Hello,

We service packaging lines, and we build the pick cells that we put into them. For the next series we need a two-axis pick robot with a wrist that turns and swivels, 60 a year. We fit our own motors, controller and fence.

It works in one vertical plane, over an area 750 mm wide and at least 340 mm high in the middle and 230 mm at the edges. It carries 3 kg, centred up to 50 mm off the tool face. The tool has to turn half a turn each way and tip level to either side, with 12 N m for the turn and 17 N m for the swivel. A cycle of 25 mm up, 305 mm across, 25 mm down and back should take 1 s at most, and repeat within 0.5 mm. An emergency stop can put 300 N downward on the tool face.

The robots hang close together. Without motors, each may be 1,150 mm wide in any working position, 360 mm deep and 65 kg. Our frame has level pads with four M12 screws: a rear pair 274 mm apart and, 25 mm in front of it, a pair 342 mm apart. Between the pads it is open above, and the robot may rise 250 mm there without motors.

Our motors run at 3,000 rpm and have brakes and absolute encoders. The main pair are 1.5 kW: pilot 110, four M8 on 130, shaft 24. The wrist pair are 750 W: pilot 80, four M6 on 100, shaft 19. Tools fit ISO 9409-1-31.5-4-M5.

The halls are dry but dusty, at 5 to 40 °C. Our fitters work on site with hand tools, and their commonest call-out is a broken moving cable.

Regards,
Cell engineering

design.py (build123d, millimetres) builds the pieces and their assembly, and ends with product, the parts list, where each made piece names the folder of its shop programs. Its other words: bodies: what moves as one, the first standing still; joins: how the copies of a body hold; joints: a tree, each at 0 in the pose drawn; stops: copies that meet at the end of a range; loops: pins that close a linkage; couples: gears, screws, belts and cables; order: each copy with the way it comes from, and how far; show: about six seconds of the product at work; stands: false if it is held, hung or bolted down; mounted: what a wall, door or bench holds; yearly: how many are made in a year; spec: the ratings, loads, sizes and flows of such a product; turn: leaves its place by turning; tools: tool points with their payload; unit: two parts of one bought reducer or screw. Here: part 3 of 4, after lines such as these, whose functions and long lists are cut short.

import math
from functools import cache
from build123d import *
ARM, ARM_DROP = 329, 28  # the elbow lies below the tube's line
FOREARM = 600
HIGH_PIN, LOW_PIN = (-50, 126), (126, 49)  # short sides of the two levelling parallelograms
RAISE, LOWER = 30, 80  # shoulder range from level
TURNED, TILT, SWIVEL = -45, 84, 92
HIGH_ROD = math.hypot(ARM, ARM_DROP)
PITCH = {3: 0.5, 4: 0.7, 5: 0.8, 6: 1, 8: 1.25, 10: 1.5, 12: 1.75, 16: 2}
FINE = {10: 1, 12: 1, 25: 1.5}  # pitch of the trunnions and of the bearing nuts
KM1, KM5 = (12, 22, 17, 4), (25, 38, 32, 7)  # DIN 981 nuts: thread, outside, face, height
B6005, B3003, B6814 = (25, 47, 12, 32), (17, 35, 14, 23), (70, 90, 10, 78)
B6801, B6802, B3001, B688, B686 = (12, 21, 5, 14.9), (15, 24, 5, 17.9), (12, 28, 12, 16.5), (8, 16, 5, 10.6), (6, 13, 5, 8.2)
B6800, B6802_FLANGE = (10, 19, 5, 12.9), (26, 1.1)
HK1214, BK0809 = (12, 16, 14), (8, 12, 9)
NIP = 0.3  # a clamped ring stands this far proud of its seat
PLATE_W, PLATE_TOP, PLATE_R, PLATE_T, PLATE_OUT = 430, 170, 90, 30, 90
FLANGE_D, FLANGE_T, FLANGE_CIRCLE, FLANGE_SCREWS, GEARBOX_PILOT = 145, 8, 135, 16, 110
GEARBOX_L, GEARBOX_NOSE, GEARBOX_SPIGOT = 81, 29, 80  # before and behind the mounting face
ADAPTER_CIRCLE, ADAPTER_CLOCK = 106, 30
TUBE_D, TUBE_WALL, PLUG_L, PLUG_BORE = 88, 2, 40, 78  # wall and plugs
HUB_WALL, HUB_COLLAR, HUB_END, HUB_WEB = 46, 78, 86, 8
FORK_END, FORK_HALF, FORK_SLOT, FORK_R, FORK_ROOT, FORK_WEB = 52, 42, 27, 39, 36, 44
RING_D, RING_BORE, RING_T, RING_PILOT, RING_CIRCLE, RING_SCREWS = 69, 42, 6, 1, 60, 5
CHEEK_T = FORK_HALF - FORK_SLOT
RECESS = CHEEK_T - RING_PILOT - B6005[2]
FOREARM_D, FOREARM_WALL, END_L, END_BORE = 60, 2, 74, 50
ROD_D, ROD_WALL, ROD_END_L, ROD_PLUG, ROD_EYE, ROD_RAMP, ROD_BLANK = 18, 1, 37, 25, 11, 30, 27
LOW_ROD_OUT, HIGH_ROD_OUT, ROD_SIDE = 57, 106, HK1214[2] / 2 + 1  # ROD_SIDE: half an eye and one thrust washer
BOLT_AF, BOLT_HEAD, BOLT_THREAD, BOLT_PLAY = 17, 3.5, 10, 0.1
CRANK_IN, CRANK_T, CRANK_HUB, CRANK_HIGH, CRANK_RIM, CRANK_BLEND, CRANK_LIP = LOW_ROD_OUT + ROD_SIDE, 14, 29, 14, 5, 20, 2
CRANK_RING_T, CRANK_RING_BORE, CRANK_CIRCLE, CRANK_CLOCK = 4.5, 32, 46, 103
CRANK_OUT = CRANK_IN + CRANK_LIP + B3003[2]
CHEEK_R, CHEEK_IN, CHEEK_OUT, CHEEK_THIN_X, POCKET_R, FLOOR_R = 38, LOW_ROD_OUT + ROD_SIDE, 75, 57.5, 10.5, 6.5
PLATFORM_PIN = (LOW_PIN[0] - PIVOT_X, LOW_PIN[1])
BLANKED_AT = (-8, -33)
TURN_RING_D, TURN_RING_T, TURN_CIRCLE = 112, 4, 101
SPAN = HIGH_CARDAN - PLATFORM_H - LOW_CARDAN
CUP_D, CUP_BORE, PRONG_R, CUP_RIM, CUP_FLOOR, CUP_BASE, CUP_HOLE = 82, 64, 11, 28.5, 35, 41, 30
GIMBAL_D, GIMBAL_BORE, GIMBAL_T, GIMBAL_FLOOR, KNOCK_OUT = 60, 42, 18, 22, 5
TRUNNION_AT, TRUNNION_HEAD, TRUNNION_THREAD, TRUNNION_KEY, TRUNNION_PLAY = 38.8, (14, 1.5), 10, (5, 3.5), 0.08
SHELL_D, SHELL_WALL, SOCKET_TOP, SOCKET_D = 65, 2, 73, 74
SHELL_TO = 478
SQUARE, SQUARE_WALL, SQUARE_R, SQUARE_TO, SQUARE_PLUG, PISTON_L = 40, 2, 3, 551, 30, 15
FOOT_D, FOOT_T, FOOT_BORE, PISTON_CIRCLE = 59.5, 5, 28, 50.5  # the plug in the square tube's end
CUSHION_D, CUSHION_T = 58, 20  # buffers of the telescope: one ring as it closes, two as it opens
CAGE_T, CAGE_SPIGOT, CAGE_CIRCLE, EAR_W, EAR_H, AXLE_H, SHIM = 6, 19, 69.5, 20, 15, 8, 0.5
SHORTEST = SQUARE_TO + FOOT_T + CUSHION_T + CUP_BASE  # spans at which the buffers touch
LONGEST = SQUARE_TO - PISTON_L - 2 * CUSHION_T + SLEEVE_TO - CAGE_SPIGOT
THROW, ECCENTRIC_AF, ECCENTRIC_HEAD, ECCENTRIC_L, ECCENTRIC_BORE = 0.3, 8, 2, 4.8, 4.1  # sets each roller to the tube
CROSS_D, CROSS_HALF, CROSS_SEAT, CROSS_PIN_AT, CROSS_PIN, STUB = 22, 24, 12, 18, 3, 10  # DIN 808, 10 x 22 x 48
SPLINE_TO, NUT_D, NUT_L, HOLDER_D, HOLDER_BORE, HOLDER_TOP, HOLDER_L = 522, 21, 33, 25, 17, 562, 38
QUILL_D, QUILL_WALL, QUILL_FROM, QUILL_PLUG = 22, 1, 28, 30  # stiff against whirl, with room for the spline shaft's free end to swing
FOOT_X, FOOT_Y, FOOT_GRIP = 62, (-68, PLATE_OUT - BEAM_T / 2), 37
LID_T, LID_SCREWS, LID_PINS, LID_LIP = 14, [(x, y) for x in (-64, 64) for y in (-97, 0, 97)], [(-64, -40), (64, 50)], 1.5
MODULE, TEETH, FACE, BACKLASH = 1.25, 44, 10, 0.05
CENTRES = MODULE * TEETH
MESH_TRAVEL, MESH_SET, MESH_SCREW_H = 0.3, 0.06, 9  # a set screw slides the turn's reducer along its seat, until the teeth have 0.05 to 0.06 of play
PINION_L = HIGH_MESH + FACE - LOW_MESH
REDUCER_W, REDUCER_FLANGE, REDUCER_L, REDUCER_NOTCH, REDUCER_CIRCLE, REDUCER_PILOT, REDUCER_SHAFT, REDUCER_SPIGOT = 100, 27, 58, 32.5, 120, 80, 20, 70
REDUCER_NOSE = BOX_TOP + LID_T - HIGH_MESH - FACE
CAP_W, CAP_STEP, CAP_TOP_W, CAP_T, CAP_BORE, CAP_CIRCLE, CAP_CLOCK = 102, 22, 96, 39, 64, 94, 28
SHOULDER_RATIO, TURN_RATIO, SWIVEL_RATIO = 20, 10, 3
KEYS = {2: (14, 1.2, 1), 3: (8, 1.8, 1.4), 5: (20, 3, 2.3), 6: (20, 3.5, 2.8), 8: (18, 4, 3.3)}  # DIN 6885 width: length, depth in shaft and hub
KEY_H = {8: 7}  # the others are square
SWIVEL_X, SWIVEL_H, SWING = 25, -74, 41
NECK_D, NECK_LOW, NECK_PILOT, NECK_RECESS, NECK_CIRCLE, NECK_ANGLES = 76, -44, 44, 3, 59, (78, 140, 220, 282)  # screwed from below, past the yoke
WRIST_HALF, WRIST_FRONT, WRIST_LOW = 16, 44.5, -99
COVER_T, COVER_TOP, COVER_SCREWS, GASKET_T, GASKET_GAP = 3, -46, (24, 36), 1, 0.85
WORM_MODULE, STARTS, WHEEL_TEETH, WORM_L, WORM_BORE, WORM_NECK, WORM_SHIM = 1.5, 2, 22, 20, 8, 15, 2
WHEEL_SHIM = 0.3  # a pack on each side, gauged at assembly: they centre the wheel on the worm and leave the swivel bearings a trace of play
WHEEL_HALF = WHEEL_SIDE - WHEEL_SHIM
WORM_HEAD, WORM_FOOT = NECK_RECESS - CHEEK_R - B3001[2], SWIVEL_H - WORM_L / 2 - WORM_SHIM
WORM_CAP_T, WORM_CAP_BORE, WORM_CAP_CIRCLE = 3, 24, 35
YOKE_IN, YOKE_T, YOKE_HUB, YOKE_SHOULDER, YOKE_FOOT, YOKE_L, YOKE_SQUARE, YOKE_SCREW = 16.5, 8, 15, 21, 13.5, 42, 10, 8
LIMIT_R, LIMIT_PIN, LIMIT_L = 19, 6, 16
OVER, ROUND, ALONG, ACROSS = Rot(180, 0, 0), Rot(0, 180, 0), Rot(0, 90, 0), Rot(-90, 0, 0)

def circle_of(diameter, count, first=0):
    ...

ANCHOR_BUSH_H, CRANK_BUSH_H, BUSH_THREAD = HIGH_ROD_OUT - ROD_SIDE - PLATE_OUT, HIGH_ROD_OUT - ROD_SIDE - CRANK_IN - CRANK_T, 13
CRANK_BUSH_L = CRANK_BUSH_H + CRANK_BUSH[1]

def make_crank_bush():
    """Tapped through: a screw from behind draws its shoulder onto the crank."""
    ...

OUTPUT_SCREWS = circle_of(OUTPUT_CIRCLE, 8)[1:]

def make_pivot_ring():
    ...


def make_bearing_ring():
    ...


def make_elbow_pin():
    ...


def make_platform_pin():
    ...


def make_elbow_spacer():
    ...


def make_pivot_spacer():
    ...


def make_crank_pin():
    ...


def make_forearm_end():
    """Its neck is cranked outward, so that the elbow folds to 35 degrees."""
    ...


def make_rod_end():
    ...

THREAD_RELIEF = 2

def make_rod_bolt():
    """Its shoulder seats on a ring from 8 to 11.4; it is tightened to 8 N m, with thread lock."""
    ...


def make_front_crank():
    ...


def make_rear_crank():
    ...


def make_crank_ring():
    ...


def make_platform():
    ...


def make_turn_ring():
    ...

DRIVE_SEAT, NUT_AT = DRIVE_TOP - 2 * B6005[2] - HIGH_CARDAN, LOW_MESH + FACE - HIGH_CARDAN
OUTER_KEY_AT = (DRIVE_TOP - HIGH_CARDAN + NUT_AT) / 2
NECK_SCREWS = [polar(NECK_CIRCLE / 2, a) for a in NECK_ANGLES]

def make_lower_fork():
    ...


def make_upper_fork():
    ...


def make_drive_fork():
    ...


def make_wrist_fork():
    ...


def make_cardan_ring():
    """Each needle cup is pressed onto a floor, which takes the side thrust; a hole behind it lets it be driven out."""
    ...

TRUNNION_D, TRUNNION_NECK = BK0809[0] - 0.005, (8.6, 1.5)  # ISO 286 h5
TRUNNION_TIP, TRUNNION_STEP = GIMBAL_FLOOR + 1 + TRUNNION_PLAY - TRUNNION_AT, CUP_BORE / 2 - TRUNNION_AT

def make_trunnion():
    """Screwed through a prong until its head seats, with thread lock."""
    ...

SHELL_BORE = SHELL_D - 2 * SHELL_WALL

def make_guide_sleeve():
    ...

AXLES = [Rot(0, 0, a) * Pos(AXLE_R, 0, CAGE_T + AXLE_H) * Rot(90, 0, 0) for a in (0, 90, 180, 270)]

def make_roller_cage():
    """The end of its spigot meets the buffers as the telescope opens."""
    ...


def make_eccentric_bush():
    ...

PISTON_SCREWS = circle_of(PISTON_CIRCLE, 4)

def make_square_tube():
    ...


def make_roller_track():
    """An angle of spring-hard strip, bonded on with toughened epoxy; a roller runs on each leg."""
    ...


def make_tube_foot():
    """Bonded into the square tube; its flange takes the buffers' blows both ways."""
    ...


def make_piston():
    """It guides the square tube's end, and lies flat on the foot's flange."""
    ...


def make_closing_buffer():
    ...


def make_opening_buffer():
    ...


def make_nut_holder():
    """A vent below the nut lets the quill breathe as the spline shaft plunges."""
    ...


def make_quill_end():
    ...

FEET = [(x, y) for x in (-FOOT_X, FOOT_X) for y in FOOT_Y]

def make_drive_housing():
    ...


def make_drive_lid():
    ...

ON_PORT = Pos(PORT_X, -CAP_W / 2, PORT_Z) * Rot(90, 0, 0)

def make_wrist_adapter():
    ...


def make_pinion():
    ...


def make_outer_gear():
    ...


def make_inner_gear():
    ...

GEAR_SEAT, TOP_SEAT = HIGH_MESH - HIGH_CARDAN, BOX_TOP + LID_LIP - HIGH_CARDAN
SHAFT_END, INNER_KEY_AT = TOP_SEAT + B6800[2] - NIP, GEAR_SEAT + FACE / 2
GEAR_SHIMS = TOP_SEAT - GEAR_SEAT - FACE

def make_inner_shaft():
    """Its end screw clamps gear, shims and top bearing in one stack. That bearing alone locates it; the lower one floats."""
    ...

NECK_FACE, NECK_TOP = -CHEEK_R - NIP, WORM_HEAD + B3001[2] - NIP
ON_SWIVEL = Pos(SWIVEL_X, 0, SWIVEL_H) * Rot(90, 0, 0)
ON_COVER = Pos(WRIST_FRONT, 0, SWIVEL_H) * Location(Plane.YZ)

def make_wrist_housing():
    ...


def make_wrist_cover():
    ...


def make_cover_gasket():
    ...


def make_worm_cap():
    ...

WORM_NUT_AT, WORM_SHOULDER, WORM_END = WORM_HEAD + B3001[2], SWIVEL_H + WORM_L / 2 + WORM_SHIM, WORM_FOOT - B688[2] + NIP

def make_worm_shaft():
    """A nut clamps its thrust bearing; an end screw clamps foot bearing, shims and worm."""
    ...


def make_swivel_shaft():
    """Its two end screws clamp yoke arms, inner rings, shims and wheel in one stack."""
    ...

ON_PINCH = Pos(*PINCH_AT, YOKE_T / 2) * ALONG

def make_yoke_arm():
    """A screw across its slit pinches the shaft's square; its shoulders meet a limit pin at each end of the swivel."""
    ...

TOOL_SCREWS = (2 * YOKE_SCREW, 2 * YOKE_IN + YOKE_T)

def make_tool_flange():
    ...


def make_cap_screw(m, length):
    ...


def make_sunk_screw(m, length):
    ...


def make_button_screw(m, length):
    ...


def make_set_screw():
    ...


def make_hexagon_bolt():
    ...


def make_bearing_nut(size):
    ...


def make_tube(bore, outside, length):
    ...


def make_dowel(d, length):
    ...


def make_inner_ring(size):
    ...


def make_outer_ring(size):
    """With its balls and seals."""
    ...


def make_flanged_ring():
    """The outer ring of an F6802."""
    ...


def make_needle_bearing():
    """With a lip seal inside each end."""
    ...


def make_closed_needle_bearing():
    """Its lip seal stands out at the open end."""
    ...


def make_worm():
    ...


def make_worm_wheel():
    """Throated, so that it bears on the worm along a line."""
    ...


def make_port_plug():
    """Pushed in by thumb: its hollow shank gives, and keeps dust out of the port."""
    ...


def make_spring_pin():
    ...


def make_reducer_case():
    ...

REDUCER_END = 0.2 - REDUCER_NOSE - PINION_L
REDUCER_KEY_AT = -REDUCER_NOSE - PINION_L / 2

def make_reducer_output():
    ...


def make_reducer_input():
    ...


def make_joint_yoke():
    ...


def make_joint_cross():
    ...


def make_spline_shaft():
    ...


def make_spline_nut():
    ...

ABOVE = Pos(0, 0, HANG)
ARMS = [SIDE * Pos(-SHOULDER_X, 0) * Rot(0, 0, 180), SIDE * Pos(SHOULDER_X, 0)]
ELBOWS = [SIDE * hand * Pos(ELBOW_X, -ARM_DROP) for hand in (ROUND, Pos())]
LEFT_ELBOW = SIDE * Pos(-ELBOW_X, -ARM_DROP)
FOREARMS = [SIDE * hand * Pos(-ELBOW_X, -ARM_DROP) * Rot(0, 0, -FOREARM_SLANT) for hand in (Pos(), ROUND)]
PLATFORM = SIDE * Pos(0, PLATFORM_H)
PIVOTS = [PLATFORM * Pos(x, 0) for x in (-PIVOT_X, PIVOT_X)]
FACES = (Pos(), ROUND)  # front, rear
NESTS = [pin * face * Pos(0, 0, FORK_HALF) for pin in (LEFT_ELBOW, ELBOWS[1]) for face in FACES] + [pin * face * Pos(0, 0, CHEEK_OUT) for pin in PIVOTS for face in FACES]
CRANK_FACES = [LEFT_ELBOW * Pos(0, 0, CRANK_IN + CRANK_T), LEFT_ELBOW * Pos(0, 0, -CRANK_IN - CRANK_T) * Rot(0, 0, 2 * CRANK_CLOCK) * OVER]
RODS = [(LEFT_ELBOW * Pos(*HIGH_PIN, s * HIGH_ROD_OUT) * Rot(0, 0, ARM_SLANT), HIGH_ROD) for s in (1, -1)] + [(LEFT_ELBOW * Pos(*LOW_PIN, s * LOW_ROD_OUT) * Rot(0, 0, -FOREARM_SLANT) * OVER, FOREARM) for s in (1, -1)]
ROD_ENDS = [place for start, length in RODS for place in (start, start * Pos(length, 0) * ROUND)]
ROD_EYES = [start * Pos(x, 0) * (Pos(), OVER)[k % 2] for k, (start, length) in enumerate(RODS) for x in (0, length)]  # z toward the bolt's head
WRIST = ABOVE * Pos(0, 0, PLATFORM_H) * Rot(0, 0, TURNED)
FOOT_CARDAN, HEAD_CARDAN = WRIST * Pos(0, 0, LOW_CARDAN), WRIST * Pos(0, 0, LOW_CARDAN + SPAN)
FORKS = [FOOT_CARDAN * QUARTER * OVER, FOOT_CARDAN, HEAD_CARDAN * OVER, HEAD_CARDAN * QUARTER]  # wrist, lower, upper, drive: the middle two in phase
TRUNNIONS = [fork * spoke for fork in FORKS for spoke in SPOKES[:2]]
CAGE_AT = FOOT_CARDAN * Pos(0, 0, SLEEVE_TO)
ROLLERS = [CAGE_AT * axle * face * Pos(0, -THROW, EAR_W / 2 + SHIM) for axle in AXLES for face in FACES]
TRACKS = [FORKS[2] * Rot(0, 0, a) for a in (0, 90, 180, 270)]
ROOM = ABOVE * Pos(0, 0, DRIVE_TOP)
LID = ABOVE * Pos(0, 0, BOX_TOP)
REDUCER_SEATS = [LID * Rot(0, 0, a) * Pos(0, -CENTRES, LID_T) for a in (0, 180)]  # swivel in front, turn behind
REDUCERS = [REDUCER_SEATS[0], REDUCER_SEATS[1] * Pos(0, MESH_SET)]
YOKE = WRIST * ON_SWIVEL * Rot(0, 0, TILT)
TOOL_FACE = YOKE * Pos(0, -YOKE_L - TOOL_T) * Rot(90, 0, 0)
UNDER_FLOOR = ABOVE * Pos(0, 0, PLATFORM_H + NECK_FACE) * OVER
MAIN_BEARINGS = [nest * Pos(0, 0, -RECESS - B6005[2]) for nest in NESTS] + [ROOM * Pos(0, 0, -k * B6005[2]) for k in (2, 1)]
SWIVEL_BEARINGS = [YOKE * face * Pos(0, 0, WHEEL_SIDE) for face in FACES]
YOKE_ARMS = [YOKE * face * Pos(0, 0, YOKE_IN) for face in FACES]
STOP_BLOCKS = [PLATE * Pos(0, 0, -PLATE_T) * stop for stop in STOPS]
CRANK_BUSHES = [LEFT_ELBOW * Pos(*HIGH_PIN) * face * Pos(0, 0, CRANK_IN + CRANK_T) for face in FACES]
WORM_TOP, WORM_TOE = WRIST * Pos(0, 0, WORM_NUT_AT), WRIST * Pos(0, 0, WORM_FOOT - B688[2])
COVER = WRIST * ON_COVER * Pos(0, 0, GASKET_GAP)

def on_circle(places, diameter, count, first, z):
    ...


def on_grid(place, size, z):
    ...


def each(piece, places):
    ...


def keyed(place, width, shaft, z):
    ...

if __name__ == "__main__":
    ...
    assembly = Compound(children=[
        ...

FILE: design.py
        *each(make_forearm_end(), [arm * end for arm in FOREARMS for end in (Pos(), Pos(FOREARM, 0) * ROUND)]),  # Forearm end
        *each(make_tube(FOREARM_D - 2 * FOREARM_WALL, FOREARM_D, FOREARM - 2 * END_L), [arm * Pos(END_L, 0) * ALONG for arm in FOREARMS]),  # Forearm tube
        LEFT_ELBOW * make_crank_pin(),  # Crank pin-1
        ELBOWS[1] * make_elbow_pin(),  # Elbow pin-1
        *each(make_platform_pin(), PIVOTS),  # Platform pin
        *each(make_elbow_spacer(), [nest * Pos(0, 0, -FORK_HALF) for nest in NESTS[:4]]),  # Elbow spacer
        *each(make_pivot_spacer(), [nest * Pos(0, 0, -CHEEK_OUT) for nest in NESTS[4:]]),  # Pivot spacer
        *each(make_inner_ring(B6005), MAIN_BEARINGS),  # Main bearing inner
        *each(make_outer_ring(B6005), MAIN_BEARINGS),  # Main bearing outer
        *each(make_pivot_ring(), [nest * Pos(0, 0, -CHEEK_T) for nest in NESTS]),  # Pivot ring
        *each(make_sunk_screw(4, 20), on_circle(NESTS, RING_CIRCLE, RING_SCREWS, 90, 0)),  # Pivot screw
        *each(make_bearing_nut(KM5), [nest * Pos(0, 0, -RECESS) for nest in NESTS[1::2]] + [FORKS[3] * Pos(0, 0, NUT_AT)]),  # Bearing nut
        ROOM * make_bearing_ring(),  # Bearing ring-1
        *each(make_sunk_screw(4, 12), on_circle([ROOM], RING_CIRCLE, RING_SCREWS, 90, TURN_RING_T) + on_circle([UNDER_FLOOR], TURN_CIRCLE, 4, 45, TURN_RING_T)),  # Ring screw
        LEFT_ELBOW * Pos(0, 0, CRANK_IN) * make_front_crank(),  # Front crank-1
        LEFT_ELBOW * Pos(0, 0, -CRANK_IN) * make_rear_crank(),  # Rear crank-1
        *each(make_inner_ring(B3003), [face * Pos(0, 0, CRANK_LIP - CRANK_T) for face in CRANK_FACES]),  # Crank bearing inner
        *each(make_outer_ring(B3003), [face * Pos(0, 0, CRANK_LIP - CRANK_T) for face in CRANK_FACES]),  # Crank bearing outer
        *each(make_crank_ring(), [face * Pos(0, 0, NIP) for face in CRANK_FACES]),  # Crank ring
        *each(make_sunk_screw(3, 10), on_circle(CRANK_FACES, CRANK_CIRCLE, RING_SCREWS, CRANK_CLOCK, NIP + CRANK_RING_T)),  # Crank screw
        *each(make_tube(10.5, 25, 4), [LEFT_ELBOW * face * Pos(0, 0, CRANK_OUT) for face in FACES]),  # Crank washer
        *each(make_hexagon_bolt(), [LEFT_ELBOW * face * Pos(0, 0, CRANK_OUT + 4) for face in FACES]),  # Crank bolt
        *each(make_crank_bush(), CRANK_BUSHES),  # Crank bush
        *each(make_button_screw(8, 20), [bush * Pos(0, 0, -CRANK_T) * OVER for bush in CRANK_BUSHES]),  # Bush screw
        *each(make_rod_end(), ROD_ENDS),  # Rod end
        *each(make_tube(ROD_D - 2 * ROD_WALL, ROD_D, HIGH_ROD - 2 * ROD_END_L), [start * Pos(ROD_END_L, 0) * ALONG for start, _ in RODS[:2]]),  # Upper rod tube
        *each(make_tube(ROD_D - 2 * ROD_WALL, ROD_D, FOREARM - 2 * ROD_END_L), [start * Pos(ROD_END_L, 0) * ALONG for start, _ in RODS[2:]]),  # Lower rod tube
        *each(make_needle_bearing(), [eye * Pos(0, 0, -HK1214[2] / 2) for eye in ROD_EYES]),  # Rod needle bearing
        *each(make_tube(HK1214[0] + 0.1, 18, 0.95), [eye * Pos(0, 0, z) for eye in ROD_EYES for z in (-ROD_SIDE, ROD_SIDE + BOLT_PLAY - 0.95)]),  # Thrust washer
        *each(make_rod_bolt(), [eye * Pos(0, 0, -ROD_SIDE) for eye in ROD_EYES]),  # Rod bolt
        PLATFORM * make_platform(),  # Platform-1
        PLATFORM * Pos(*BLANKED_AT, CHEEK_OUT) * make_button_screw(4, 8),  # Blanking screw-1
        WRIST * Pos(0, 0, NECK_FACE) * make_inner_ring(B6814),  # Turn bearing inner-1
        WRIST * Pos(0, 0, NECK_FACE) * make_outer_ring(B6814),  # Turn bearing outer-1
        UNDER_FLOOR * make_turn_ring(),  # Turn ring-1
        FORKS[0] * make_wrist_fork(),  # Wrist fork-1
        FORKS[1] * make_lower_fork(),  # Lower fork-1
        FORKS[2] * make_upper_fork(),  # Upper fork-1
        FORKS[3] * make_drive_fork(),  # Drive fork-1
        *each(make_cardan_ring(), [FOOT_CARDAN, HEAD_CARDAN]),  # Cardan ring
        *each(make_trunnion(), [pin * Pos(0, 0, TRUNNION_AT) for pin in TRUNNIONS]),  # Trunnion
        *each(make_closed_needle_bearing(), [pin * Pos(0, 0, GIMBAL_FLOOR) for pin in TRUNNIONS]),  # Cardan needle bearing
        FOOT_CARDAN * Pos(0, 0, CUP_BASE) * make_tube(SHELL_BORE, SHELL_D, SHELL_TO - CUP_BASE),  # Telescope tube-1
        FOOT_CARDAN * make_guide_sleeve(),  # Guide sleeve-1
        CAGE_AT * make_roller_cage(),  # Roller cage-1
        *each(make_cap_screw(4, 14), on_circle([CAGE_AT], CAGE_CIRCLE, 4, 45, CAGE_T)),  # Cage screw
        *each(make_tube(4, 8, SHIM), [place * Pos(0, THROW, -SHIM) for place in ROLLERS]),  # Roller shim
        *each(make_eccentric_bush(), [place * Pos(0, 0, B686[2]) for place in ROLLERS]),  # Eccentric bush
        *each(make_button_screw(4, 16), [place * Pos(0, THROW, B686[2] + ECCENTRIC_HEAD) for place in ROLLERS]),  # Roller screw
        *each(make_inner_ring(B686), ROLLERS),  # Roller inner
        *each(make_outer_ring(B686), ROLLERS),  # Roller outer
        FORKS[2] * make_square_tube(),  # Square tube-1
        *each(make_roller_track(), TRACKS),  # Roller track
        FORKS[2] * make_piston(),  # Piston-1
        FORKS[2] * make_tube_foot(),  # Tube foot-1
        *each(make_sunk_screw(3, 12), [FORKS[2] * Pos(x, y, SQUARE_TO + FOOT_T) for x, y in PISTON_SCREWS]),  # Piston screw
        *each(make_opening_buffer(), [FORKS[2] * Pos(0, 0, SQUARE_TO - PISTON_L - k * CUSHION_T) for k in (1, 2)]),  # Opening buffer
        FOOT_CARDAN * Pos(0, 0, CUP_BASE) * make_closing_buffer(),  # Closing buffer-1
        *each(make_joint_yoke(), FORKS),  # Joint yoke
        *each(make_joint_cross(), [FOOT_CARDAN, HEAD_CARDAN]),  # Joint cross
        *each(make_spring_pin(), [fork * Pos(0, 0, CROSS_PIN_AT) * ACROSS for fork in FORKS]),  # Cross pin
        FOOT_CARDAN * make_quill_end(),  # Quill end-1
        FOOT_CARDAN * Pos(0, 0, QUILL_FROM) * make_tube(QUILL_D - 2 * QUILL_WALL, QUILL_D, HOLDER_TOP - HOLDER_L - QUILL_FROM),  # Quill tube-1
        FOOT_CARDAN * Pos(0, 0, HOLDER_TOP) * make_nut_holder(),  # Nut holder-1
        FOOT_CARDAN * Pos(0, 0, HOLDER_TOP) * make_spline_nut(),  # Spline nut-1
        FORKS[2] * make_spline_shaft(),  # Spline shaft-1
        ABOVE * make_drive_housing(),  # Drive housing-1
        *each(make_cap_screw(6, 50), [ABOVE * Pos(x, y, PLATE_TOP + FOOT_GRIP) for x, y in FEET]),  # Housing screw
        LID * make_drive_lid(),  # Drive lid-1
        *each(make_dowel(6, 20), [LID * Pos(x, y, -10) for x, y in LID_PINS]),  # Lid dowel
        *each(make_cap_screw(6, 20), [LID * Pos(x, y, LID_T - 6.5) for x, y in LID_SCREWS]),  # Lid screw
        FORKS[3] * Pos(0, 0, NUT_AT) * OVER * make_outer_gear(),  # Outer gear-1
        keyed(FORKS[3], 8, B6005[0], OUTER_KEY_AT),  # Outer gear key-1
        FORKS[3] * make_inner_shaft(),  # Inner shaft-1
        FORKS[3] * Pos(0, 0, GEAR_SEAT) * make_inner_gear(),  # Inner gear-1
        keyed(FORKS[3], 3, STUB, INNER_KEY_AT),  # Inner gear key-1
        FORKS[3] * Pos(0, 0, CUP_FLOOR) * make_inner_ring(B6801),  # Thin bearing inner-1
        FORKS[3] * Pos(0, 0, CUP_FLOOR) * make_outer_ring(B6801),  # Thin bearing outer-1
        FORKS[3] * Pos(0, 0, GEAR_SEAT + FACE) * make_tube(B6800[0] + 0.05, 13, GEAR_SHIMS),  # Gear shims-1
        FORKS[3] * Pos(0, 0, TOP_SEAT) * make_inner_ring(B6800),  # Top bearing inner-1
        FORKS[3] * Pos(0, 0, TOP_SEAT) * make_outer_ring(B6800),  # Top bearing outer-1
        FORKS[3] * Pos(0, 0, TOP_SEAT + B6800[2]) * make_tube(4.3, 12, 1.6),  # Top washer-1
        *each(make_button_screw(4, 8), [WORM_TOE * OVER * Pos(0, 0, 1.6), FORKS[3] * Pos(0, 0, TOP_SEAT + B6800[2] + 1.6)]),  # Shaft screw
        *each(make_reducer_case(), REDUCERS),  # Reducer case
        *each(make_reducer_output(), REDUCERS),  # Reducer output
        *each(make_reducer_input(), REDUCERS),  # Reducer input
        *[keyed(place, 6, REDUCER_SHAFT, REDUCER_KEY_AT) for place in REDUCERS],  # Pinion key
        *each(make_pinion(), [REDUCERS[0] * Pos(0, 0, -REDUCER_NOSE) * OVER, REDUCERS[1] * Pos(0, 0, -REDUCER_NOSE - PINION_L)]),  # Pinion
        *each(make_tube(6.4, 25, 1.5), [place * Pos(0, 0, -REDUCER_NOSE - PINION_L) * OVER for place in REDUCERS]),  # Pinion washer
        *each(make_button_screw(6, 12), [place * Pos(0, 0, -REDUCER_NOSE - PINION_L - 1.5) * OVER for place in REDUCERS]),  # Pinion screw
        *each(make_cap_screw(8, 40), on_circle(REDUCER_SEATS, REDUCER_CIRCLE, 4, 45, REDUCER_FLANGE)),  # Reducer screw
        LID * Pos(0, CENTRES - MESH_SET + (REDUCER_PILOT - 0.03) / 2 + 14, MESH_SCREW_H) * ACROSS * make_set_screw(),  # Mesh screw-1
        *each(make_wrist_adapter(), [place * Pos(0, 0, REDUCER_L) for place in REDUCERS]),  # Wrist adapter
        *each(make_cap_screw(5, 35), on_circle(REDUCERS, CAP_CIRCLE, 4, CAP_CLOCK, REDUCER_L + CAP_T - 14)),  # Wrist adapter screw

        *each(make_port_plug(), [place * Pos(0, 0, REDUCER_L) * ON_PORT for place in REDUCERS]),  # Port plug
        WRIST * make_wrist_housing(),  # Wrist housing-1
        *each(make_sunk_screw(4, 12), [WRIST * Pos(x, y, NECK_LOW) * OVER for x, y in NECK_SCREWS]),  # Neck screw
        WRIST * make_worm_shaft(),  # Worm shaft-1
        WRIST * Pos(0, 0, SWIVEL_H) * make_worm(),  # Worm-1
        keyed(WRIST, 2, WORM_BORE, SWIVEL_H),  # Worm key-1
        *each(make_tube(WORM_BORE + 0.05, 11, WORM_SHIM), [WRIST * Pos(0, 0, z) for z in (WORM_SHOULDER - WORM_SHIM, WORM_FOOT)]),  # Worm shims
        WRIST * Pos(0, 0, WORM_HEAD) * make_inner_ring(B3001),  # Worm bearing inner-1
        WRIST * Pos(0, 0, WORM_HEAD) * make_outer_ring(B3001),  # Worm bearing outer-1
        WORM_TOP * make_bearing_nut(KM1),  # Worm nut-1
        WORM_TOP * make_worm_cap(),  # Worm cap-1
        *each(make_sunk_screw(3, 8), on_circle([WORM_TOP], WORM_CAP_CIRCLE, 4, 45, WORM_CAP_T)),  # Worm cap screw
        WORM_TOE * make_inner_ring(B688),  # Foot bearing inner-1
        WORM_TOE * make_outer_ring(B688),  # Foot bearing outer-1
        WORM_TOE * OVER * make_tube(4.3, 12, 1.6),  # Foot washer-1
        YOKE * make_worm_wheel(),  # Worm wheel-1
        YOKE * make_swivel_shaft(),  # Swivel shaft-1
        keyed(YOKE, 5, B6802[0], 0),  # Wheel key-1
        *each(make_tube(B6802[0] + 0.05, 18, WHEEL_SHIM), [YOKE * face * Pos(0, 0, WHEEL_HALF) for face in FACES]),  # Wheel shims
        *each(make_inner_ring(B6802), SWIVEL_BEARINGS),  # Swivel bearing inner
        *each(make_flanged_ring(), SWIVEL_BEARINGS),  # Swivel bearing outer
        *each(make_yoke_arm(), YOKE_ARMS),  # Yoke arm
        *each(make_tube(5.3, 15, 2), [arm * Pos(0, 0, YOKE_T) for arm in YOKE_ARMS]),  # Yoke washer
        *each(make_button_screw(5, 10), [arm * Pos(0, 0, YOKE_T + 2) for arm in YOKE_ARMS]),  # Yoke screw
        *each(make_cap_screw(4, 20), [arm * ON_PINCH for arm in YOKE_ARMS]),  # Pinch screw
        *each(make_dowel(LIMIT_PIN, LIMIT_L), [WRIST * ON_SWIVEL * face * Pos(0, LIMIT_R, WRIST_HALF - LIMIT_L / 2) for face in FACES]),  # Limit pin
        WRIST * ON_COVER * make_cover_gasket(),  # Cover gasket-1
        COVER * make_wrist_cover(),  # Wrist cover-1
        *each(make_sunk_screw(3, 10), on_grid(COVER, COVER_SCREWS, COVER_T)),  # Cover screw
        TOOL_FACE * make_tool_flange(),  # Tool flange-1
        *each(make_cap_screw(4, 18), on_grid(TOOL_FACE, TOOL_SCREWS, -4)),  # Flange screw
    ])


# ================================================================ the product
def copies(name, *numbers):
    """copies("Pin", 2): Pin-2; copies("Pin", 1, 4): Pin-1 to Pin-4."""
    return [f"{name}-{k}" for k in range(numbers[0], numbers[-1] + 1)]


def one(number, *names):
    return [f"{name}-{number}" for name in names]


def spot(place):
    return list(place.position)


def way(place, sign=1):
    return list(Plane(place).z_dir * sign)


def made(folder, material, finish, **more):
    return {"folder": folder, "material": material, "finish": finish, **more}


def bought(name, material, finish, grams, **more):
    return {"bought": name, "material": material, "finish": finish, "grams": grams, **more}


def standard(name, finish="stainless steel"):
    return {"bought": name, "finish": finish}


def carbon(outside, wall, length):
    return bought(f"carbon fibre tube {outside} x {outside - 2 * wall}, {length:.0f} long", "carbon fibre composite", "#4c4e49 plastic", round(math.pi * (outside - wall) * wall * length * 1.55e-3))


def threads(m, points, z, depth, male=False):
    return [{"male": male, "d": m, "pitch": PITCH[m], "from": [x, y, z], "to": [x, y, z + depth]} for x, y in points]


def fine_thread(m, start, end, male=False):
    return {"male": male, "d": m, "pitch": FINE[m], "from": list(start), "to": list(end)}


def bearing_nut(size, name, grams):
    return bought(f"slotted bearing lock nut {name} M{size[0]}x{FINE[size[0]]}, {size[1]} x {size[3]}, DIN 981, with thread lock", "steel", "blackened steel", grams, threads=[fine_thread(size[0], (0, 0, 0), (0, 0, size[3]))])


def hinge(name, on, moves, place, **more):
    return {"name": name, "type": "hinge", "on": on, "moves": moves, "at": spot(place), "axis": way(place), **more}


def loop(a, b, place):
    return {"between": [a, b], "at": spot(place), "axis": way(place)}


def put(names, source=None, travel=30, **more):
    return {"put": names if isinstance(names, list) else [names], **({"from": source, "travel": travel} if source else {}), **more}


def group(name, *steps):
    return {"group": name, "steps": list(steps)}


def rings(name, k):
    return one(k, f"{name} inner", f"{name} outer")


SOFT, HARD, STEEL = "aluminium 6061-T6", "aluminium 7075-T6", "alloy steel 42CrMo4"
SILVER, BLACK, RED = "#b9b8be anodised aluminium", "#222224 anodised aluminium", "#a8262a anodised aluminium"
GEARBOX = "planetary gearbox size 110, flange output, two stages, 20:1, 250 N m"
REDUCER = "planetary gearbox size 100, shaft output, 3:1 (swivel) or 10:1 (turn)"  # one drawing for both ratios
CARDAN, SPLINE = "universal joint DIN 808 W, 10 x 22 x 48, needle bearings", "ball spline 10 x 510 with sealed round nut 21 x 33"  # both ordered drilled for their pins
FRONT, BACK, UP, DOWN = [0, -1, 0], [0, 1, 0], [0, 0, 1], [0, 0, -1]
HANDS, DEPTHS = ("left", "right"), (FRONT, BACK)
ROD_NAMES = ("front upper rod", "rear upper rod", "front lower rod", "rear lower rod")
ROD_TUBES = copies("Upper rod tube", 1, 2) + copies("Lower rod tube", 1, 2)
CRANKS, CRANK_NAMES = ("Front crank-1", "Rear crank-1"), ("front crank", "rear crank")
PINS = ("Crank pin-1", "Elbow pin-1", "Platform pin-1", "Platform pin-2")
STUBS = one(1, "Worm shaft", "Quill end", "Spline shaft", "Inner shaft")
SPACERS = copies("Elbow spacer", 1, 4) + copies("Pivot spacer", 1, 4)
PRONG_THREADS = [fine_thread(TRUNNION_THREAD, (s * TRUNNION_AT, 0, 0), (s * CUP_BORE / 2, 0, 0)) for s in (-1, 1)]
WORM_SET = f"of a matched duplex set, module {WORM_MODULE}, {STARTS}:{WHEEL_TEETH}, centres {SWIVEL_X}"  # both ordered bored and keywayed


def rod_bolt(k):
    return [f"Rod bolt-{k}", *copies("Thrust washer", 2 * k - 1, 2 * k)]


def nest(k):
    """What stays with the fork or cheek at bearing k."""
    return [f"Main bearing outer-{k}", f"Pivot ring-{k}", *copies("Pivot screw", 5 * k - 4, 5 * k)]


def ring_nest(k):
    side = DEPTHS[(k - 1) % 2]
    return [put(f"Pivot ring-{k}", path=[way(NESTS[k - 1], -3), [80 if k in (3, 4, 7, 8) else -80, 0, 0]]), put(copies("Pivot screw", 5 * k - 4, 5 * k), side, 25)]


def pin_joint(k):
    """Spacers into the eye and bearings from each side, then pin k through them all, and its nut."""
    sides = [put(part, DEPTHS[(n - 1) % 2], 70) for n in (2 * k - 1, 2 * k) for part in (SPACERS[n - 1], rings("Main bearing", n))]
    return [*sides, put(PINS[k - 1], FRONT, 170), put(f"Bearing nut-{k}", BACK, 50)]


def bolt_rod(k):
    """The washer behind the eye slips in from above."""
    bolt, behind, before = rod_bolt(k)
    return [put(behind, UP, 30), put(before, way(ROD_EYES[k - 1]), 10), put(bolt, way(ROD_EYES[k - 1]), 28)]


def pin_fork(k):
    return [put(f"Trunnion-{n}", way(TRUNNIONS[n - 1]), 20) for n in (2 * k - 1, 2 * k)]


def cardan_ring(k, name, travel):
    """Its cups are pressed in on the bench."""
    return [group(name, put(f"Cardan ring-{k}"), *[put(f"Cardan needle bearing-{n}", way(TRUNNIONS[n - 1]), 12) for n in range(4 * k - 3, 4 * k + 1)]), put(f"@{name}", UP, travel)]


def cross_pin(k):
    return put(f"Cross pin-{k}", way(FORKS[k - 1] * ACROSS), 24)


def bonded(name, first, tube, second, start, *pressed):
    """What is pressed into the first fitting goes in before the tube."""
    along = way(start * ALONG)
    return group(name, put(first), *pressed, put(tube, along, 60), put(second, along, 60))


def rod(k):
    ends = (2 * k - 1, 2 * k)
    steps = bonded("", f"Rod end-{ends[0]}", ROD_TUBES[k - 1], f"Rod end-{ends[1]}", RODS[k - 1][0])["steps"]
    return group(ROD_NAMES[k - 1], *steps, *[put(f"Rod needle bearing-{n}", way(ROD_ENDS[n - 1]), 18) for n in ends])


# Supply: the robot is sold without motors, cables or controller, so it lists no drives. The user's four servos, each with brake
# and absolute encoder, bolt to the adapters on the head (shoulders 1.5 kW, wrist 0.75 kW); no cable moves with the arms.
# The user's controller limits them to 250 N m at a shoulder, 12 at the turn and 17 at the swivel, and the user fences the robot in.
# Turning the wrist also moves the swivel, so those two servos are enabled and braked together.
# In the box: two 25 mm ratchet straps with sleeves, 2,500 N, each to go round a stop post and a strap bar before a shoulder's brake or motor is freed.
# Duty: with 3 kg, its centre 50 off the flange, the 0.85 s cycle is run at 2 g: 85 N m at a shoulder, 8 at the turn, 10 at the swivel.
product = {
    "name": "Two-arm parallel pick robot with turn-and-swivel wrist, 750 mm, 3 kg",
    "yearly": 60,
    "pieces": {
        "Head plate": made("head_plate", SOFT, SILVER),
        "Mounting lug": made("mounting_lug", SOFT, SILVER),
        "Motor adapter": made("motor_adapter", SOFT, "#c6c6c8 anodised aluminium"),
        "Rating plate": made("rating_plate", "aluminium 5052-H32", "#111111 anodised aluminium"),
        "Anchor bush": made("anchor_bush", "stainless steel 303", "stainless steel", threads=threads(8, [(0, 0)], ANCHOR_BUSH_H, -BUSH_THREAD)),
        "Crank bush": made("crank_bush", HARD, SILVER, threads=threads(8, [(0, 0)], CRANK_BUSH_H, -CRANK_BUSH_L)),
        "Stop post": made("stop_post", SOFT, SILVER),
        "Upper buffer": made("upper_buffer", "rubber NBR", "black rubber"),
        "Stop block": made("stop_block", SOFT, SILVER),
        "Lower buffer": made("lower_buffer", "rubber NBR", "black rubber"),
        "Rear beam": made("rear_beam", SOFT, SILVER),
        "Shoulder hub": made("shoulder_hub", HARD, SILVER),
        "Elbow fork": made("elbow_fork", HARD, SILVER),
        "Forearm end": made("forearm_end", HARD, BLACK),
        "Crank pin": made("crank_pin", STEEL, "blackened steel"),
        "Elbow pin": made("elbow_pin", STEEL, "zinc steel"),
        "Platform pin": made("platform_pin", STEEL, "zinc steel"),
        "Pivot spacer": made("pivot_spacer", SOFT, BLACK),
        "Bearing ring": made("bearing_ring", SOFT, SILVER),
        "Pivot ring": made("pivot_ring", HARD, BLACK),
        "Elbow spacer": made("elbow_spacer", SOFT, BLACK),
        "Front crank": made("front_crank", HARD, SILVER, threads=threads(8, [LOW_PIN], 0, CRANK_T)),
        "Rear crank": made("rear_crank", HARD, SILVER, threads=threads(8, [LOW_PIN], 0, -CRANK_T)),
        "Crank ring": made("crank_ring", SOFT, SILVER),
        "Rod end": made("rod_end", HARD, BLACK),
        "Rod bolt": made("rod_bolt", "case-hardening steel 16MnCr5", "nickel", threads=threads(8, [(0, 0)], -THREAD_RELIEF, THREAD_RELIEF - BOLT_THREAD, True)),
        "Platform": made("platform", HARD, RED, threads=threads(8, [PLATFORM_PIN], CHEEK_IN, CHEEK_OUT - CHEEK_IN) + threads(8, [PLATFORM_PIN], -CHEEK_IN, CHEEK_IN - CHEEK_OUT)),
        "Turn ring": made("turn_ring", SOFT, RED),
        "Wrist fork": made("wrist_fork", HARD, SILVER, threads=PRONG_THREADS),
        "Lower fork": made("lower_fork", HARD, BLACK, threads=PRONG_THREADS),
        "Upper fork": made("upper_fork", HARD, BLACK, threads=PRONG_THREADS),
        "Drive fork": made("drive_fork", HARD, BLACK, threads=PRONG_THREADS),
        "Cardan ring": made("cardan_ring", HARD, "#77777b anodised aluminium"),
        "Trunnion": made("trunnion", "case-hardening steel 16MnCr5", "nickel", threads=[fine_thread(TRUNNION_THREAD, (0, 0, -TRUNNION_NECK[1]), (0, 0, TRUNNION_STEP), True)]),
        "Guide sleeve": made("guide_sleeve", SOFT, BLACK),
        "Roller cage": made("roller_cage", HARD, BLACK),
        "Eccentric bush": made("eccentric_bush", "stainless steel 303", "stainless steel"),
        "Square tube": made("square_tube", SOFT, "#55564f anodised aluminium"),
        "Piston": made("piston", "acetal (POM)", "white plastic"),
        "Tube foot": made("tube_foot", HARD, SILVER),
        "Opening buffer": made("opening_buffer", "foam", "#c9a95c plastic"),
        "Closing buffer": made("closing_buffer", "foam", "#c9a95c plastic"),
        "Quill end": made("quill_end", HARD, SILVER),
        "Nut holder": made("nut_holder", HARD, SILVER),
        "Drive housing": made("drive_housing", SOFT, "#3a3a3c anodised aluminium"),
        "Drive lid": made("drive_lid", SOFT, "#3a3a3c anodised aluminium"),
        "Wrist adapter": made("wrist_adapter", SOFT, "#3a3a3c anodised aluminium"),
        "Pinion": made("pinion", STEEL, "blackened steel"),
        "Outer gear": made("outer_gear", STEEL, "blackened steel"),
        "Inner gear": made("inner_gear", STEEL, "blackened steel"),
        "Inner shaft": made("inner_shaft", STEEL, "blackened steel"),
        "Wrist housing": made("wrist_housing", HARD, BLACK),
        "Wrist cover": made("wrist_cover", "aluminium 5052-H32", BLACK),
        "Cover gasket": made("cover_gasket", "rubber NBR", "black rubber"),
        "Worm shaft": made("worm_shaft", STEEL, "blackened steel"),
        "Worm cap": made("worm_cap", HARD, SILVER),
        "Swivel shaft": made("swivel_shaft", STEEL, "blackened steel"),
        "Yoke arm": made("yoke_arm", HARD, BLACK),
        "Tool flange": made("tool_flange", HARD, BLACK),
        "Roller track": made("roller_track", "stainless spring steel 301", "stainless steel"),
        "Arm tube": carbon(TUBE_D, TUBE_WALL, ARM - HUB_END - FORK_END),
        "Forearm tube": carbon(FOREARM_D, FOREARM_WALL, FOREARM - 2 * END_L),
        "Upper rod tube": carbon(ROD_D, ROD_WALL, HIGH_ROD - 2 * ROD_END_L),
        "Lower rod tube": carbon(ROD_D, ROD_WALL, FOREARM - 2 * ROD_END_L),
        "Telescope tube": carbon(SHELL_D, SHELL_WALL, SHELL_TO - CUP_BASE),
        "Quill tube": carbon(QUILL_D, QUILL_WALL, HOLDER_TOP - HOLDER_L - QUILL_FROM),
        "Gearbox case": bought(GEARBOX, "steel", "#8d8d90 paint", 3900, threads=threads(6, circle_of(ADAPTER_CIRCLE, 4, ADAPTER_CLOCK), GEARBOX_L, -14)),
        "Gearbox output": bought(GEARBOX, "steel", "steel", 2200, threads=threads(6, OUTPUT_SCREWS, -GEARBOX_NOSE, 13)),
        "Gearbox input": bought(GEARBOX, "steel", "#9c9c9e paint", 500),
        "Reducer case": bought(REDUCER, "steel", "#3a3a3c paint", 2100, threads=threads(5, circle_of(CAP_CIRCLE, 4, CAP_CLOCK), REDUCER_L, -12)),
        "Reducer output": bought(REDUCER, "steel", "steel", 800, threads=threads(6, [(0, 0)], REDUCER_END, 13)),
        "Reducer input": bought(REDUCER, "steel", "steel", 400),
        "Joint yoke": bought(CARDAN, "steel", "blackened steel", 36),
        "Joint cross": bought(CARDAN, "steel", "steel", 12),
        "Spline shaft": bought(SPLINE, "bearing steel", "ground steel", 300),
        "Spline nut": bought(SPLINE, "bearing steel", "ground steel", 54),
        "Worm": bought(f"worm, case-hardened and ground, {WORM_SET}", "case-hardened steel", "ground steel", 26),
        "Worm wheel": bought(f"throated worm wheel, spun-cast CuSn12Ni, {WORM_SET}", "phosphor bronze", "bronze", 92),
        **{f"{name} {ring}": standard(f"BEARING {size}", "steel") for ring in ("inner", "outer")
           for name, size in (("Main bearing", 6005), ("Thin bearing", 6801), ("Top bearing", 6800), ("Foot bearing", 688), ("Roller", 686))},
        **{f"Crank bearing {ring}": bought("double-row angular contact ball bearing 3003-2RS, 17 x 35 x 14", "bearing steel", "steel", grams) for ring, grams in (("inner", 18), ("outer", 37))},
        **{f"Turn bearing {ring}": bought("thin section ball bearing 61814-2RS C2, 70 x 90 x 10", "bearing steel", "steel", grams) for ring, grams in (("inner", 55), ("outer", 80))},
        **{f"Worm bearing {ring}": bought("double-row angular contact ball bearing 3001-2RS, 12 x 28 x 12", "bearing steel", "steel", grams) for ring, grams in (("inner", 9), ("outer", 21))},
        **{f"Swivel bearing {ring}": bought("flanged ball bearing F6802-2RS, 15 x 24 x 5", "bearing steel", "steel", grams) for ring, grams in (("inner", 3), ("outer", 5))},
        "Rod needle bearing": bought("drawn cup needle bearing HK1214-2RS, sealed and greased, 12 x 16 x 14", "bearing steel", "bright steel", 8),
        "Cardan needle bearing": bought("closed-end needle cup for cardan joints, greased, with lip seal, 8 x 12 x 9", "bearing steel", "bright steel", 3),
        "Thrust washer": bought("polymer thrust washer 12 x 18 x 1", "acetal (POM)", "#a59bd6 plastic", 0.2),
        "Bearing nut": bearing_nut(KM5, "KM5", 28),
        "Worm nut": bearing_nut(KM1, "KM1", 6),
        **{name: bought(f"round-ended feather key {w} x {KEY_H.get(w, w)} x {KEYS[w][0]} to DIN 6885", "steel C45", "bright steel", round(w * KEY_H.get(w, w) * KEYS[w][0] * 7.3e-3, 1))
           for name, w in (("Worm key", 2), ("Inner gear key", 3), ("Wheel key", 5), ("Pinion key", 6), ("Outer gear key", 8))},
        "Crank washer": bought("heavy washer DIN 7349 M10, 25 x 4", "stainless steel", "stainless steel", 12),
        "Pinion washer": bought("large or penny washer M6, 25 x 1.5, zinc steel", "steel", "zinc steel", 5),
        "Yoke washer": bought("heavy washer DIN 7349 M5, 15 x 2", "steel", "blackened steel", 2.4),
        **{name: bought("heavy washer DIN 7349 M4, 12 x 1.6", "steel", "zinc steel", 1.2) for name in ("Foot washer", "Top washer")},
        "Worm shims": bought("pack of precision shim rings 8 x 11, 2 thick in all", "spring steel", "bright steel", 0.7),
        "Wheel shims": bought(f"pack of precision shim rings 15 x 18, {WHEEL_SHIM:g} thick in all", "spring steel", "bright steel", 0.2),
        "Gear shims": bought(f"pack of precision shim rings 10 x 13, {GEAR_SHIMS:g} thick in all", "spring steel", "bright steel", 1),
        "Mesh screw": standard("ISO4026 M6x14", "blackened steel"),
        "Port plug": bought("push-in dust plug for a 12 hole, flange 22", "LDPE", "white plastic", 0.8, flexible=True),
        "Thread cap": bought("plastic thread cap M8 x 8 with a thin head and hexagon socket", "PA6", "#9a9a9e plastic", 0.4, threads=threads(8, [(0, 0)], 0, -8, True)),
        "Roller shim": bought("shim ring DIN 988 4 x 8 x 0.5", "spring steel", "bright steel", 0.15),
        "Cross pin": bought("slotted spring pin ISO 8752 3 x 20, heavy duty, 6.32 kN", "spring steel", "oiled spring steel", 0.66, flexible=True),
        "Limit pin": bought("hardened dowel pin 6 m6 x 16, steel, ISO 8734", "hardened steel", "ground steel", 3.5),
        "Strap bar": bought("hardened dowel pin 8 m6 x 70, steel, ISO 8734", "hardened steel", "ground steel", 27.5),
        "Hub dowel": bought("flattened locating pin DIN 6321 C, head 6 g6 x 7, shank 4 n6 x 6", "hardened steel", "ground steel", 1.6),
        "Lid dowel": standard("ISO2338 6x20", "steel"),
        **{name: standard(f"ISO4762 {size}") for name, size in (("Lug screw", "M10x50"), ("Post screw", "M16x35"), ("Beam screw", "M10x30"), ("Gearbox screw", "M5x20"), ("Cage screw", "M4x14"),
                                                                ("Housing screw", "M6x50"), ("Lid screw", "M6x20"), ("Reducer screw", "M8x40"), ("Wrist adapter screw", "M5x35"), ("Flange screw", "M4x18"))},
        "Adapter screw": standard("ISO4762 M6x30", "blackened steel"),
        "Stop screw": standard("ISO4762 M6x25", "blackened steel"),
        "Pinch screw": standard("ISO4762 M4x20", "blackened steel"),
        "Hub screw": standard("ISO4762 M6x16", "blackened steel"),  # class 12.9: the seven grip 460 N m
        **{name: standard(f"ISO10642 {size}") for name, size in (("Ring screw", "M4x12"), ("Pivot screw", "M4x20"), ("Neck screw", "M4x12"), ("Crank screw", "M3x10"), ("Cover screw", "M3x10"), ("Worm cap screw", "M3x8"), ("Piston screw", "M3x12"))},
        **{name: standard(f"ISO7380 {size}") for name, size in (("Bush screw", "M8x20"), ("Yoke screw", "M5x10"), ("Roller screw", "M4x16"), ("Blanking screw", "M4x8"), ("Shaft screw", "M4x8"), ("Pinion screw", "M6x12"))},
        "Crank bolt": standard("ISO4017 M10x20"),
    },
    "bodies": {
        "head": ["Head plate-1"],
        **{f"{hand} input": [f"Gearbox input-{k}"] for k, hand in enumerate(HANDS, 1)},
        **{f"{hand} arm": one(k, "Gearbox output", "Hub dowel", "Shoulder hub", "Arm tube", "Elbow fork", "Strap bar") + copies("Hub screw", 7 * k - 6, 7 * k) + nest(2 * k - 1) + nest(2 * k) for k, hand in enumerate(HANDS, 1)},
        **{f"{hand} forearm": [f"Forearm tube-{k}", PINS[k - 1], PINS[k + 1], *copies("Forearm end", 2 * k - 1, 2 * k), *copies("Elbow spacer", 2 * k - 1, 2 * k), *copies("Pivot spacer", 2 * k - 1, 2 * k), f"Bearing nut-{k}", f"Bearing nut-{k + 2}",
                               *copies("Main bearing inner", 2 * k - 1, 2 * k),
                               *copies("Main bearing inner", 2 * k + 3, 2 * k + 4), *[c for n in (1, 2) if k == 1 for c in one(n, "Crank bearing inner", "Crank washer", "Crank bolt")]] for k, hand in enumerate(HANDS, 1)},
        **{name: [CRANKS[k - 1], *one(k, "Crank bearing outer", "Crank ring", "Crank bush", "Bush screw"), *copies("Crank screw", 5 * k - 4, 5 * k), *rod_bolt(2 * k - 1), *rod_bolt(2 * k + 3)] for k, name in enumerate(CRANK_NAMES, 1)},
        **{name: [ROD_TUBES[k - 1], *copies("Rod end", 2 * k - 1, 2 * k), *copies("Rod needle bearing", 2 * k - 1, 2 * k)] for k, name in enumerate(ROD_NAMES, 1)},
        "platform": one(1, "Platform", "Blanking screw", "Turn bearing outer", "Turn ring") + copies("Ring screw", 6, 9) + [c for k in range(5, 9) for c in nest(k)] + rod_bolt(6) + rod_bolt(8),
        "wrist": one(1, "Wrist housing", "Wrist fork", "Turn bearing inner", "Worm bearing outer", "Worm cap", "Foot bearing outer", "Wrist cover", "Cover gasket")
        + [c for k in range(1, 5) for c in one(k, "Neck screw", "Cover screw", "Worm cap screw")] + [c for k in (1, 2) for c in one(k, "Swivel bearing outer", "Limit pin", "Trunnion")],
        "yoke": one(1, "Tool flange", "Worm wheel", "Swivel shaft", "Wheel key") + copies("Flange screw", 1, 4) + [c for k in (1, 2) for c in one(k, "Yoke arm", "Yoke washer", "Yoke screw", "Pinch screw", "Wheel shims", "Swivel bearing inner")],
        "worm": one(1, "Worm shaft", "Worm", "Worm key", "Worm bearing inner", "Worm nut", "Foot bearing inner", "Foot washer", "Shaft screw", "Joint yoke", "Cross pin") + copies("Worm shims", 1, 2),
        "lower ring": ["Cardan ring-1", *copies("Cardan needle bearing", 1, 4)],
        "outer tube": one(1, "Lower fork", "Telescope tube", "Closing buffer", "Guide sleeve", "Roller cage") + copies("Cage screw", 1, 4) + [c for k in range(1, 9) for c in one(k, "Roller shim", "Roller inner", "Eccentric bush", "Roller screw")] + copies("Trunnion", 3, 4),
        **{f"rollers {k}": copies("Roller outer", 2 * k - 1, 2 * k) for k in range(1, 5)},
        "square tube": one(1, "Upper fork", "Square tube", "Tube foot", "Piston") + copies("Roller track", 1, 4) + copies("Piston screw", 1, 4) + copies("Opening buffer", 1, 2) + copies("Trunnion", 5, 6),
        "upper ring": ["Cardan ring-2", *copies("Cardan needle bearing", 5, 8)],
        "outer shaft": one(1, "Drive fork", "Outer gear", "Outer gear key", "Thin bearing outer") + ["Bearing nut-5"] + copies("Main bearing inner", 9, 10) + copies("Trunnion", 7, 8),
        "lower cross": ["Joint cross-1"],
        "quill": one(1, "Quill end", "Quill tube", "Nut holder", "Spline nut") + one(2, "Joint yoke", "Cross pin"),
        "spline": ["Spline shaft-1"] + one(3, "Joint yoke", "Cross pin"),
        "upper cross": ["Joint cross-2"],
        "inner shaft": one(1, "Inner shaft", "Inner gear", "Inner gear key", "Gear shims", "Thin bearing inner", "Top bearing inner", "Top washer") + ["Shaft screw-2"] + one(4, "Joint yoke", "Cross pin"),
        **{f"{axis} pinion": one(k, "Reducer output", "Pinion", "Pinion key", "Pinion washer", "Pinion screw") for k, axis in ((1, "swivel"), (2, "turn"))},
        **{f"{axis} input": [f"Reducer input-{k}"] for k, axis in ((1, "swivel"), (2, "turn"))},
    },
    "joins": [
        ["Rating plate-1", "Head plate-1", "glue"],
        ["Anchor bush-3", "Rear beam-1", "press"],
        *[[copy, "Head plate-1", "press"] for copy in copies("Anchor bush", 1, 2)],
        *[[*one(k, a, b), how] for k in (1, 2) for a, b, how in (
            ("Upper buffer", "Stop post", "press"), ("Lower buffer", "Stop block", "glue"), ("Hub dowel", "Shoulder hub", "press"), ("Port plug", "Wrist adapter", "press"),
            ("Arm tube", "Shoulder hub", "glue"), ("Arm tube", "Elbow fork", "glue"), ("Strap bar", "Elbow fork", "press"))],
        *[[f"Forearm end-{k}", f"Forearm tube-{(k + 1) // 2}", "glue"] for k in range(1, 5)],
        *[[f"Main bearing outer-{k}", f"Elbow fork-{(k + 1) // 2}" if k < 5 else "Platform-1", "press"] for k in range(1, 9)],
        *[[f"Crank bush-{k}", CRANKS[k - 1], "press"] for k in (1, 2)],
        *[[f"Rod end-{k}", ROD_TUBES[(k - 1) // 2], "glue"] for k in range(1, 9)],
        *[[*one(k, "Rod needle bearing", "Rod end"), "press"] for k in range(1, 9)],
        *[[f"Cardan needle bearing-{k}", f"Cardan ring-{(k + 3) // 4}", "press"] for k in range(1, 9)],
        *[[f"Cross pin-{k}", other, "press"] for k in range(1, 5) for other in (f"Joint yoke-{k}", STUBS[k - 1])],
        *[[*one(1, a, b), "glue"] for a, b in (("Telescope tube", "Lower fork"), ("Telescope tube", "Guide sleeve"), ("Closing buffer", "Lower fork"), ("Square tube", "Upper fork"), ("Square tube", "Tube foot"),
                                               ("Quill tube", "Quill end"), ("Quill tube", "Nut holder"), ("Spline nut", "Nut holder"))],
        *[[copy, "Square tube-1", "glue"] for copy in copies("Roller track", 1, 4)],
        ["Thin bearing outer-1", "Drive fork-1", "glue"],  # medium-strength retaining compound: the ring doesn't creep, and can be drawn again
        *[[copy, "Square tube-1", "press"] for copy in copies("Opening buffer", 1, 2)],
        ["Top bearing outer-1", "Drive lid-1", "press"],  # onto the lip, with the same compound: it holds the inner shaft both ways, also when the lid is warm
        *[[copy, "Wrist housing-1", "press"] for copy in copies("Swivel bearing outer", 1, 2) + copies("Limit pin", 1, 2)],
        *[[copy, "Swivel shaft-1", "clamp"] for copy in copies("Yoke arm", 1, 2)],
        *[[copy, "Drive housing-1", "press"] for copy in copies("Lid dowel", 1, 2)],
    ],
    "joints": [
        # Each range is for one arm with the other 30 down. Together they meet the telescope's buffers, 10 past the working area,
        # at 5.6 up and 59.5 down; without the motors' brakes they sink onto those.
        hinge("left shoulder", "head", "left arm", ARMS[0] * OVER, range=[-LOWER, RAISE], after={"right shoulder": -30, "turn": 0}),
        hinge("right shoulder", "head", "right arm", ARMS[1], range=[-LOWER, RAISE], after={"left shoulder": -30, "turn": 0}),
        hinge("left input", "head", "left input", ARMS[0] * OVER),
        hinge("right input", "head", "right input", ARMS[1]),
        *[hinge(f"{hand} elbow", f"{hand} arm", f"{hand} forearm", place) for hand, place in zip(HANDS, ELBOWS)],
        hinge("platform pivot", "left forearm", "platform", PIVOTS[0]),
        *[hinge(name, "left forearm", name, place) for name, place in zip(CRANK_NAMES, CRANK_FACES)],
        *[hinge(name, CRANK_NAMES[k % 2], name, ROD_EYES[2 * k]) for k, name in enumerate(ROD_NAMES)],
        hinge("turn", "platform", "wrist", WRIST * Pos(0, 0, B6814[2] / 2 + NECK_FACE)),
        hinge("swivel", "wrist", "yoke", YOKE, range=[-SWIVEL - TILT, SWIVEL - TILT]),
        hinge("worm", "wrist", "worm", WRIST * Pos(0, 0, SWIVEL_H)),
        *[hinge(f"{moves} cardan", on, moves, FORKS[k] * ALONG) for on, moves, k in (("wrist", "lower ring", 0), ("lower ring", "outer tube", 1), ("worm", "lower cross", 0), ("lower cross", "quill", 1))],
        {"name": "outer telescope", "type": "slide", "on": "outer tube", "moves": "square tube", "at": spot(CAGE_AT), "axis": UP, "range": [SHORTEST - SPAN, LONGEST - SPAN]},
        {"name": "inner telescope", "type": "slide", "on": "quill", "moves": "spline", "at": spot(CAGE_AT), "axis": UP},
        *[hinge(f"{moves} cardan", on, moves, FORKS[2] * ALONG) for on, moves in (("square tube", "upper ring"), ("spline", "upper cross"))],
        *[hinge(f"rollers {k}", "outer tube", f"rollers {k}", CAGE_AT * axle * Pos(0, -THROW)) for k, axle in enumerate(AXLES, 1)],
        *[hinge(name, "head", name, ROOM) for name in ("outer shaft", "inner shaft")],
        *[hinge(f"{axis} {part}", "head", f"{axis} {part}", place) for axis, place in zip(("swivel", "turn"), REDUCERS) for part in ("pinion", "input")],
    ],
    "loops": [
        loop("right forearm", "platform", PIVOTS[1]),
        *[loop(name, "head" if k < 2 else "platform", ROD_EYES[2 * k + 1]) for k, name in enumerate(ROD_NAMES)],
        *[loop("upper ring", "outer shaft", pin * Pos(0, 0, GIMBAL_FLOOR + BK0809[2] / 2)) for pin in TRUNNIONS[6:]],
        *[loop("upper cross", "inner shaft", pin * Pos(0, 0, 8)) for pin in TRUNNIONS[6:]],
    ],
    "couples": [
        *[{"follows": f"{hand} input", "drive": f"{hand} shoulder", "ratio": SHOULDER_RATIO, "between": one(k, "Gearbox input", "Gearbox output"), "unit": True} for k, hand in enumerate(HANDS, 1)],
        # The worm rides on the wrist: for a pure turn the controller runs both shafts alike
        {"follows": "worm", "drive": "swivel", "ratio": WHEEL_TEETH / STARTS, "between": ["Worm-1", "Worm wheel-1"]},
        {"follows": "swivel pinion", "drive": "inner shaft", "ratio": -1, "between": ["Pinion-1", "Inner gear-1"]},
        {"follows": "turn pinion", "drive": "outer shaft", "ratio": -1, "between": ["Pinion-2", "Outer gear-1"]},
        *[{"follows": f"{axis} input", "drive": f"{axis} pinion", "ratio": ratio, "between": one(k, "Reducer input", "Reducer output"), "unit": True} for k, axis, ratio in ((1, "swivel", SWIVEL_RATIO), (2, "turn", TURN_RATIO))],
        *[{"follows": f"rollers {k}", "drive": "outer telescope", "between": [f"Roller outer-{roller}", f"Roller track-{track}"], "friction": True} for k, (roller, track) in enumerate(((1, 1), (4, 3), (5, 3), (7, 2)), 1)],
    ],
    "stops": [
        *[{"joint": f"{hand} shoulder", "at": end, "between": one(k, "Shoulder hub", stop)} for k, hand in enumerate(HANDS, 1) for end, stop in ((RAISE, "Upper buffer"), (-LOWER, "Lower buffer"))],
        *[{"joint": "swivel", "at": end - TILT, "between": ["Yoke arm-1", "Limit pin-1"]} for end in (-SWIVEL, SWIVEL)],
        {"joint": "outer telescope", "at": SHORTEST - SPAN, "between": ["Tube foot-1", "Closing buffer-1"]},
        {"joint": "outer telescope", "at": LONGEST - SPAN, "between": ["Opening buffer-2", "Roller cage-1"]},
    ],
    "tools": [{"on": "Tool flange-1", "at": spot(TOOL_FACE), "payload_kg": 3}],
    "order": [  # tubes are bonded in jigs that set length, line and twist; screws on moving links take thread lock; gears and worm are greased
        put("Head plate-1"),
        put(["Rating plate-1", *copies("Mounting lug", 1, 2), *copies("Anchor bush", 1, 2), *copies("Thread cap", 1, 4)], FRONT),
        put(copies("Lug screw", 1, 4) + copies("Stop post", 1, 2), BACK, 60),
        put(copies("Post screw", 1, 2), FRONT, 60),
        put(copies("Upper buffer", 1, 2) + copies("Stop block", 1, 2), BACK, 160),
        put(copies("Stop screw", 1, 4), BACK, 30),
        *[put(f"Lower buffer-{k}", way(block * ACROSS), 15) for k, block in enumerate(STOP_BLOCKS, 1)],
        *[put(one(k, "Gearbox case", "Gearbox output", "Gearbox input"), FRONT, 80) for k in (1, 2)],
        put(copies("Gearbox screw", 1, 2 * FLANGE_SCREWS), FRONT, 30),
        put(copies("Motor adapter", 1, 2), FRONT, 50),
        put(copies("Adapter screw", 1, 8), FRONT, 50),
        *[step for k, hand in enumerate(HANDS, 1) for step in (
            group(f"{hand} arm", *bonded("", f"Shoulder hub-{k}", f"Arm tube-{k}", f"Elbow fork-{k}", ARMS[k - 1], put(f"Hub dowel-{k}", FRONT, 20))["steps"], put(f"Strap bar-{k}", FRONT, 90)),
            put(f"@{hand} arm", BACK, 200), put(copies("Hub screw", 7 * k - 6, 7 * k), BACK, 30),
            bonded(f"{hand} forearm", f"Forearm end-{2 * k - 1}", f"Forearm tube-{k}", f"Forearm end-{2 * k}", FOREARMS[k - 1]), *ring_nest(2 * k - 1), *ring_nest(2 * k),
            put(f"@{hand} forearm", DOWN, 90), *pin_joint(k))],
        group("rear beam", put("Rear beam-1"), put("Anchor bush-3", BACK, 20)),
        put("@rear beam", BACK),
        put(copies("Beam screw", 1, 2), BACK, 40),
        rod(1), rod(2),
        *[step for k, name in enumerate(CRANK_NAMES, 1) for step in (
            group(name, put(CRANKS[k - 1]), put(rings("Crank bearing", k), DEPTHS[k - 1]), put(one(k, "Crank ring", "Crank bush"), DEPTHS[k - 1]), put(copies("Crank screw", 5 * k - 4, 5 * k), DEPTHS[k - 1]), put(f"Bush screw-{k}", DEPTHS[2 - k]),
                  rod(k + 2), put(f"Thrust washer-{4 * k + 5}", DEPTHS[2 - k], 10), put(f"@{ROD_NAMES[k + 1]}", DEPTHS[2 - k], 20), *bolt_rod(2 * k + 3)[1:]),
            put(f"@{name}", DEPTHS[k - 1], 40), put(f"Crank washer-{k}", DEPTHS[k - 1]), put(f"Crank bolt-{k}", DEPTHS[k - 1]),
            put([f"Thrust washer-{4 * k - 3}", f"Thrust washer-{4 * k - 1}"], DEPTHS[k - 1], 20), put(f"@{ROD_NAMES[k - 1]}", DEPTHS[k - 1], 30), *bolt_rod(2 * k - 1)[1:], *bolt_rod(2 * k)[1:])],
        # All four spring pins are driven on the bench. The wrist goes up into the platform with the whole inner train on it;
        # rings, outer telescope and wrist drive then go down over that
        group("inner drive", put("Inner shaft-1"), put(copies("Joint yoke", 3, 4) + ["Joint cross-2"], DOWN), cross_pin(4)),
        group("inner telescope", put("Quill end-1"), put(copies("Joint yoke", 1, 2) + ["Joint cross-1"], DOWN), cross_pin(2),
              put("Quill tube-1", UP), put("Nut holder-1", UP), put(one(1, "Spline nut", "Spline shaft"), UP, 460), put("@inner drive", UP), cross_pin(3)),
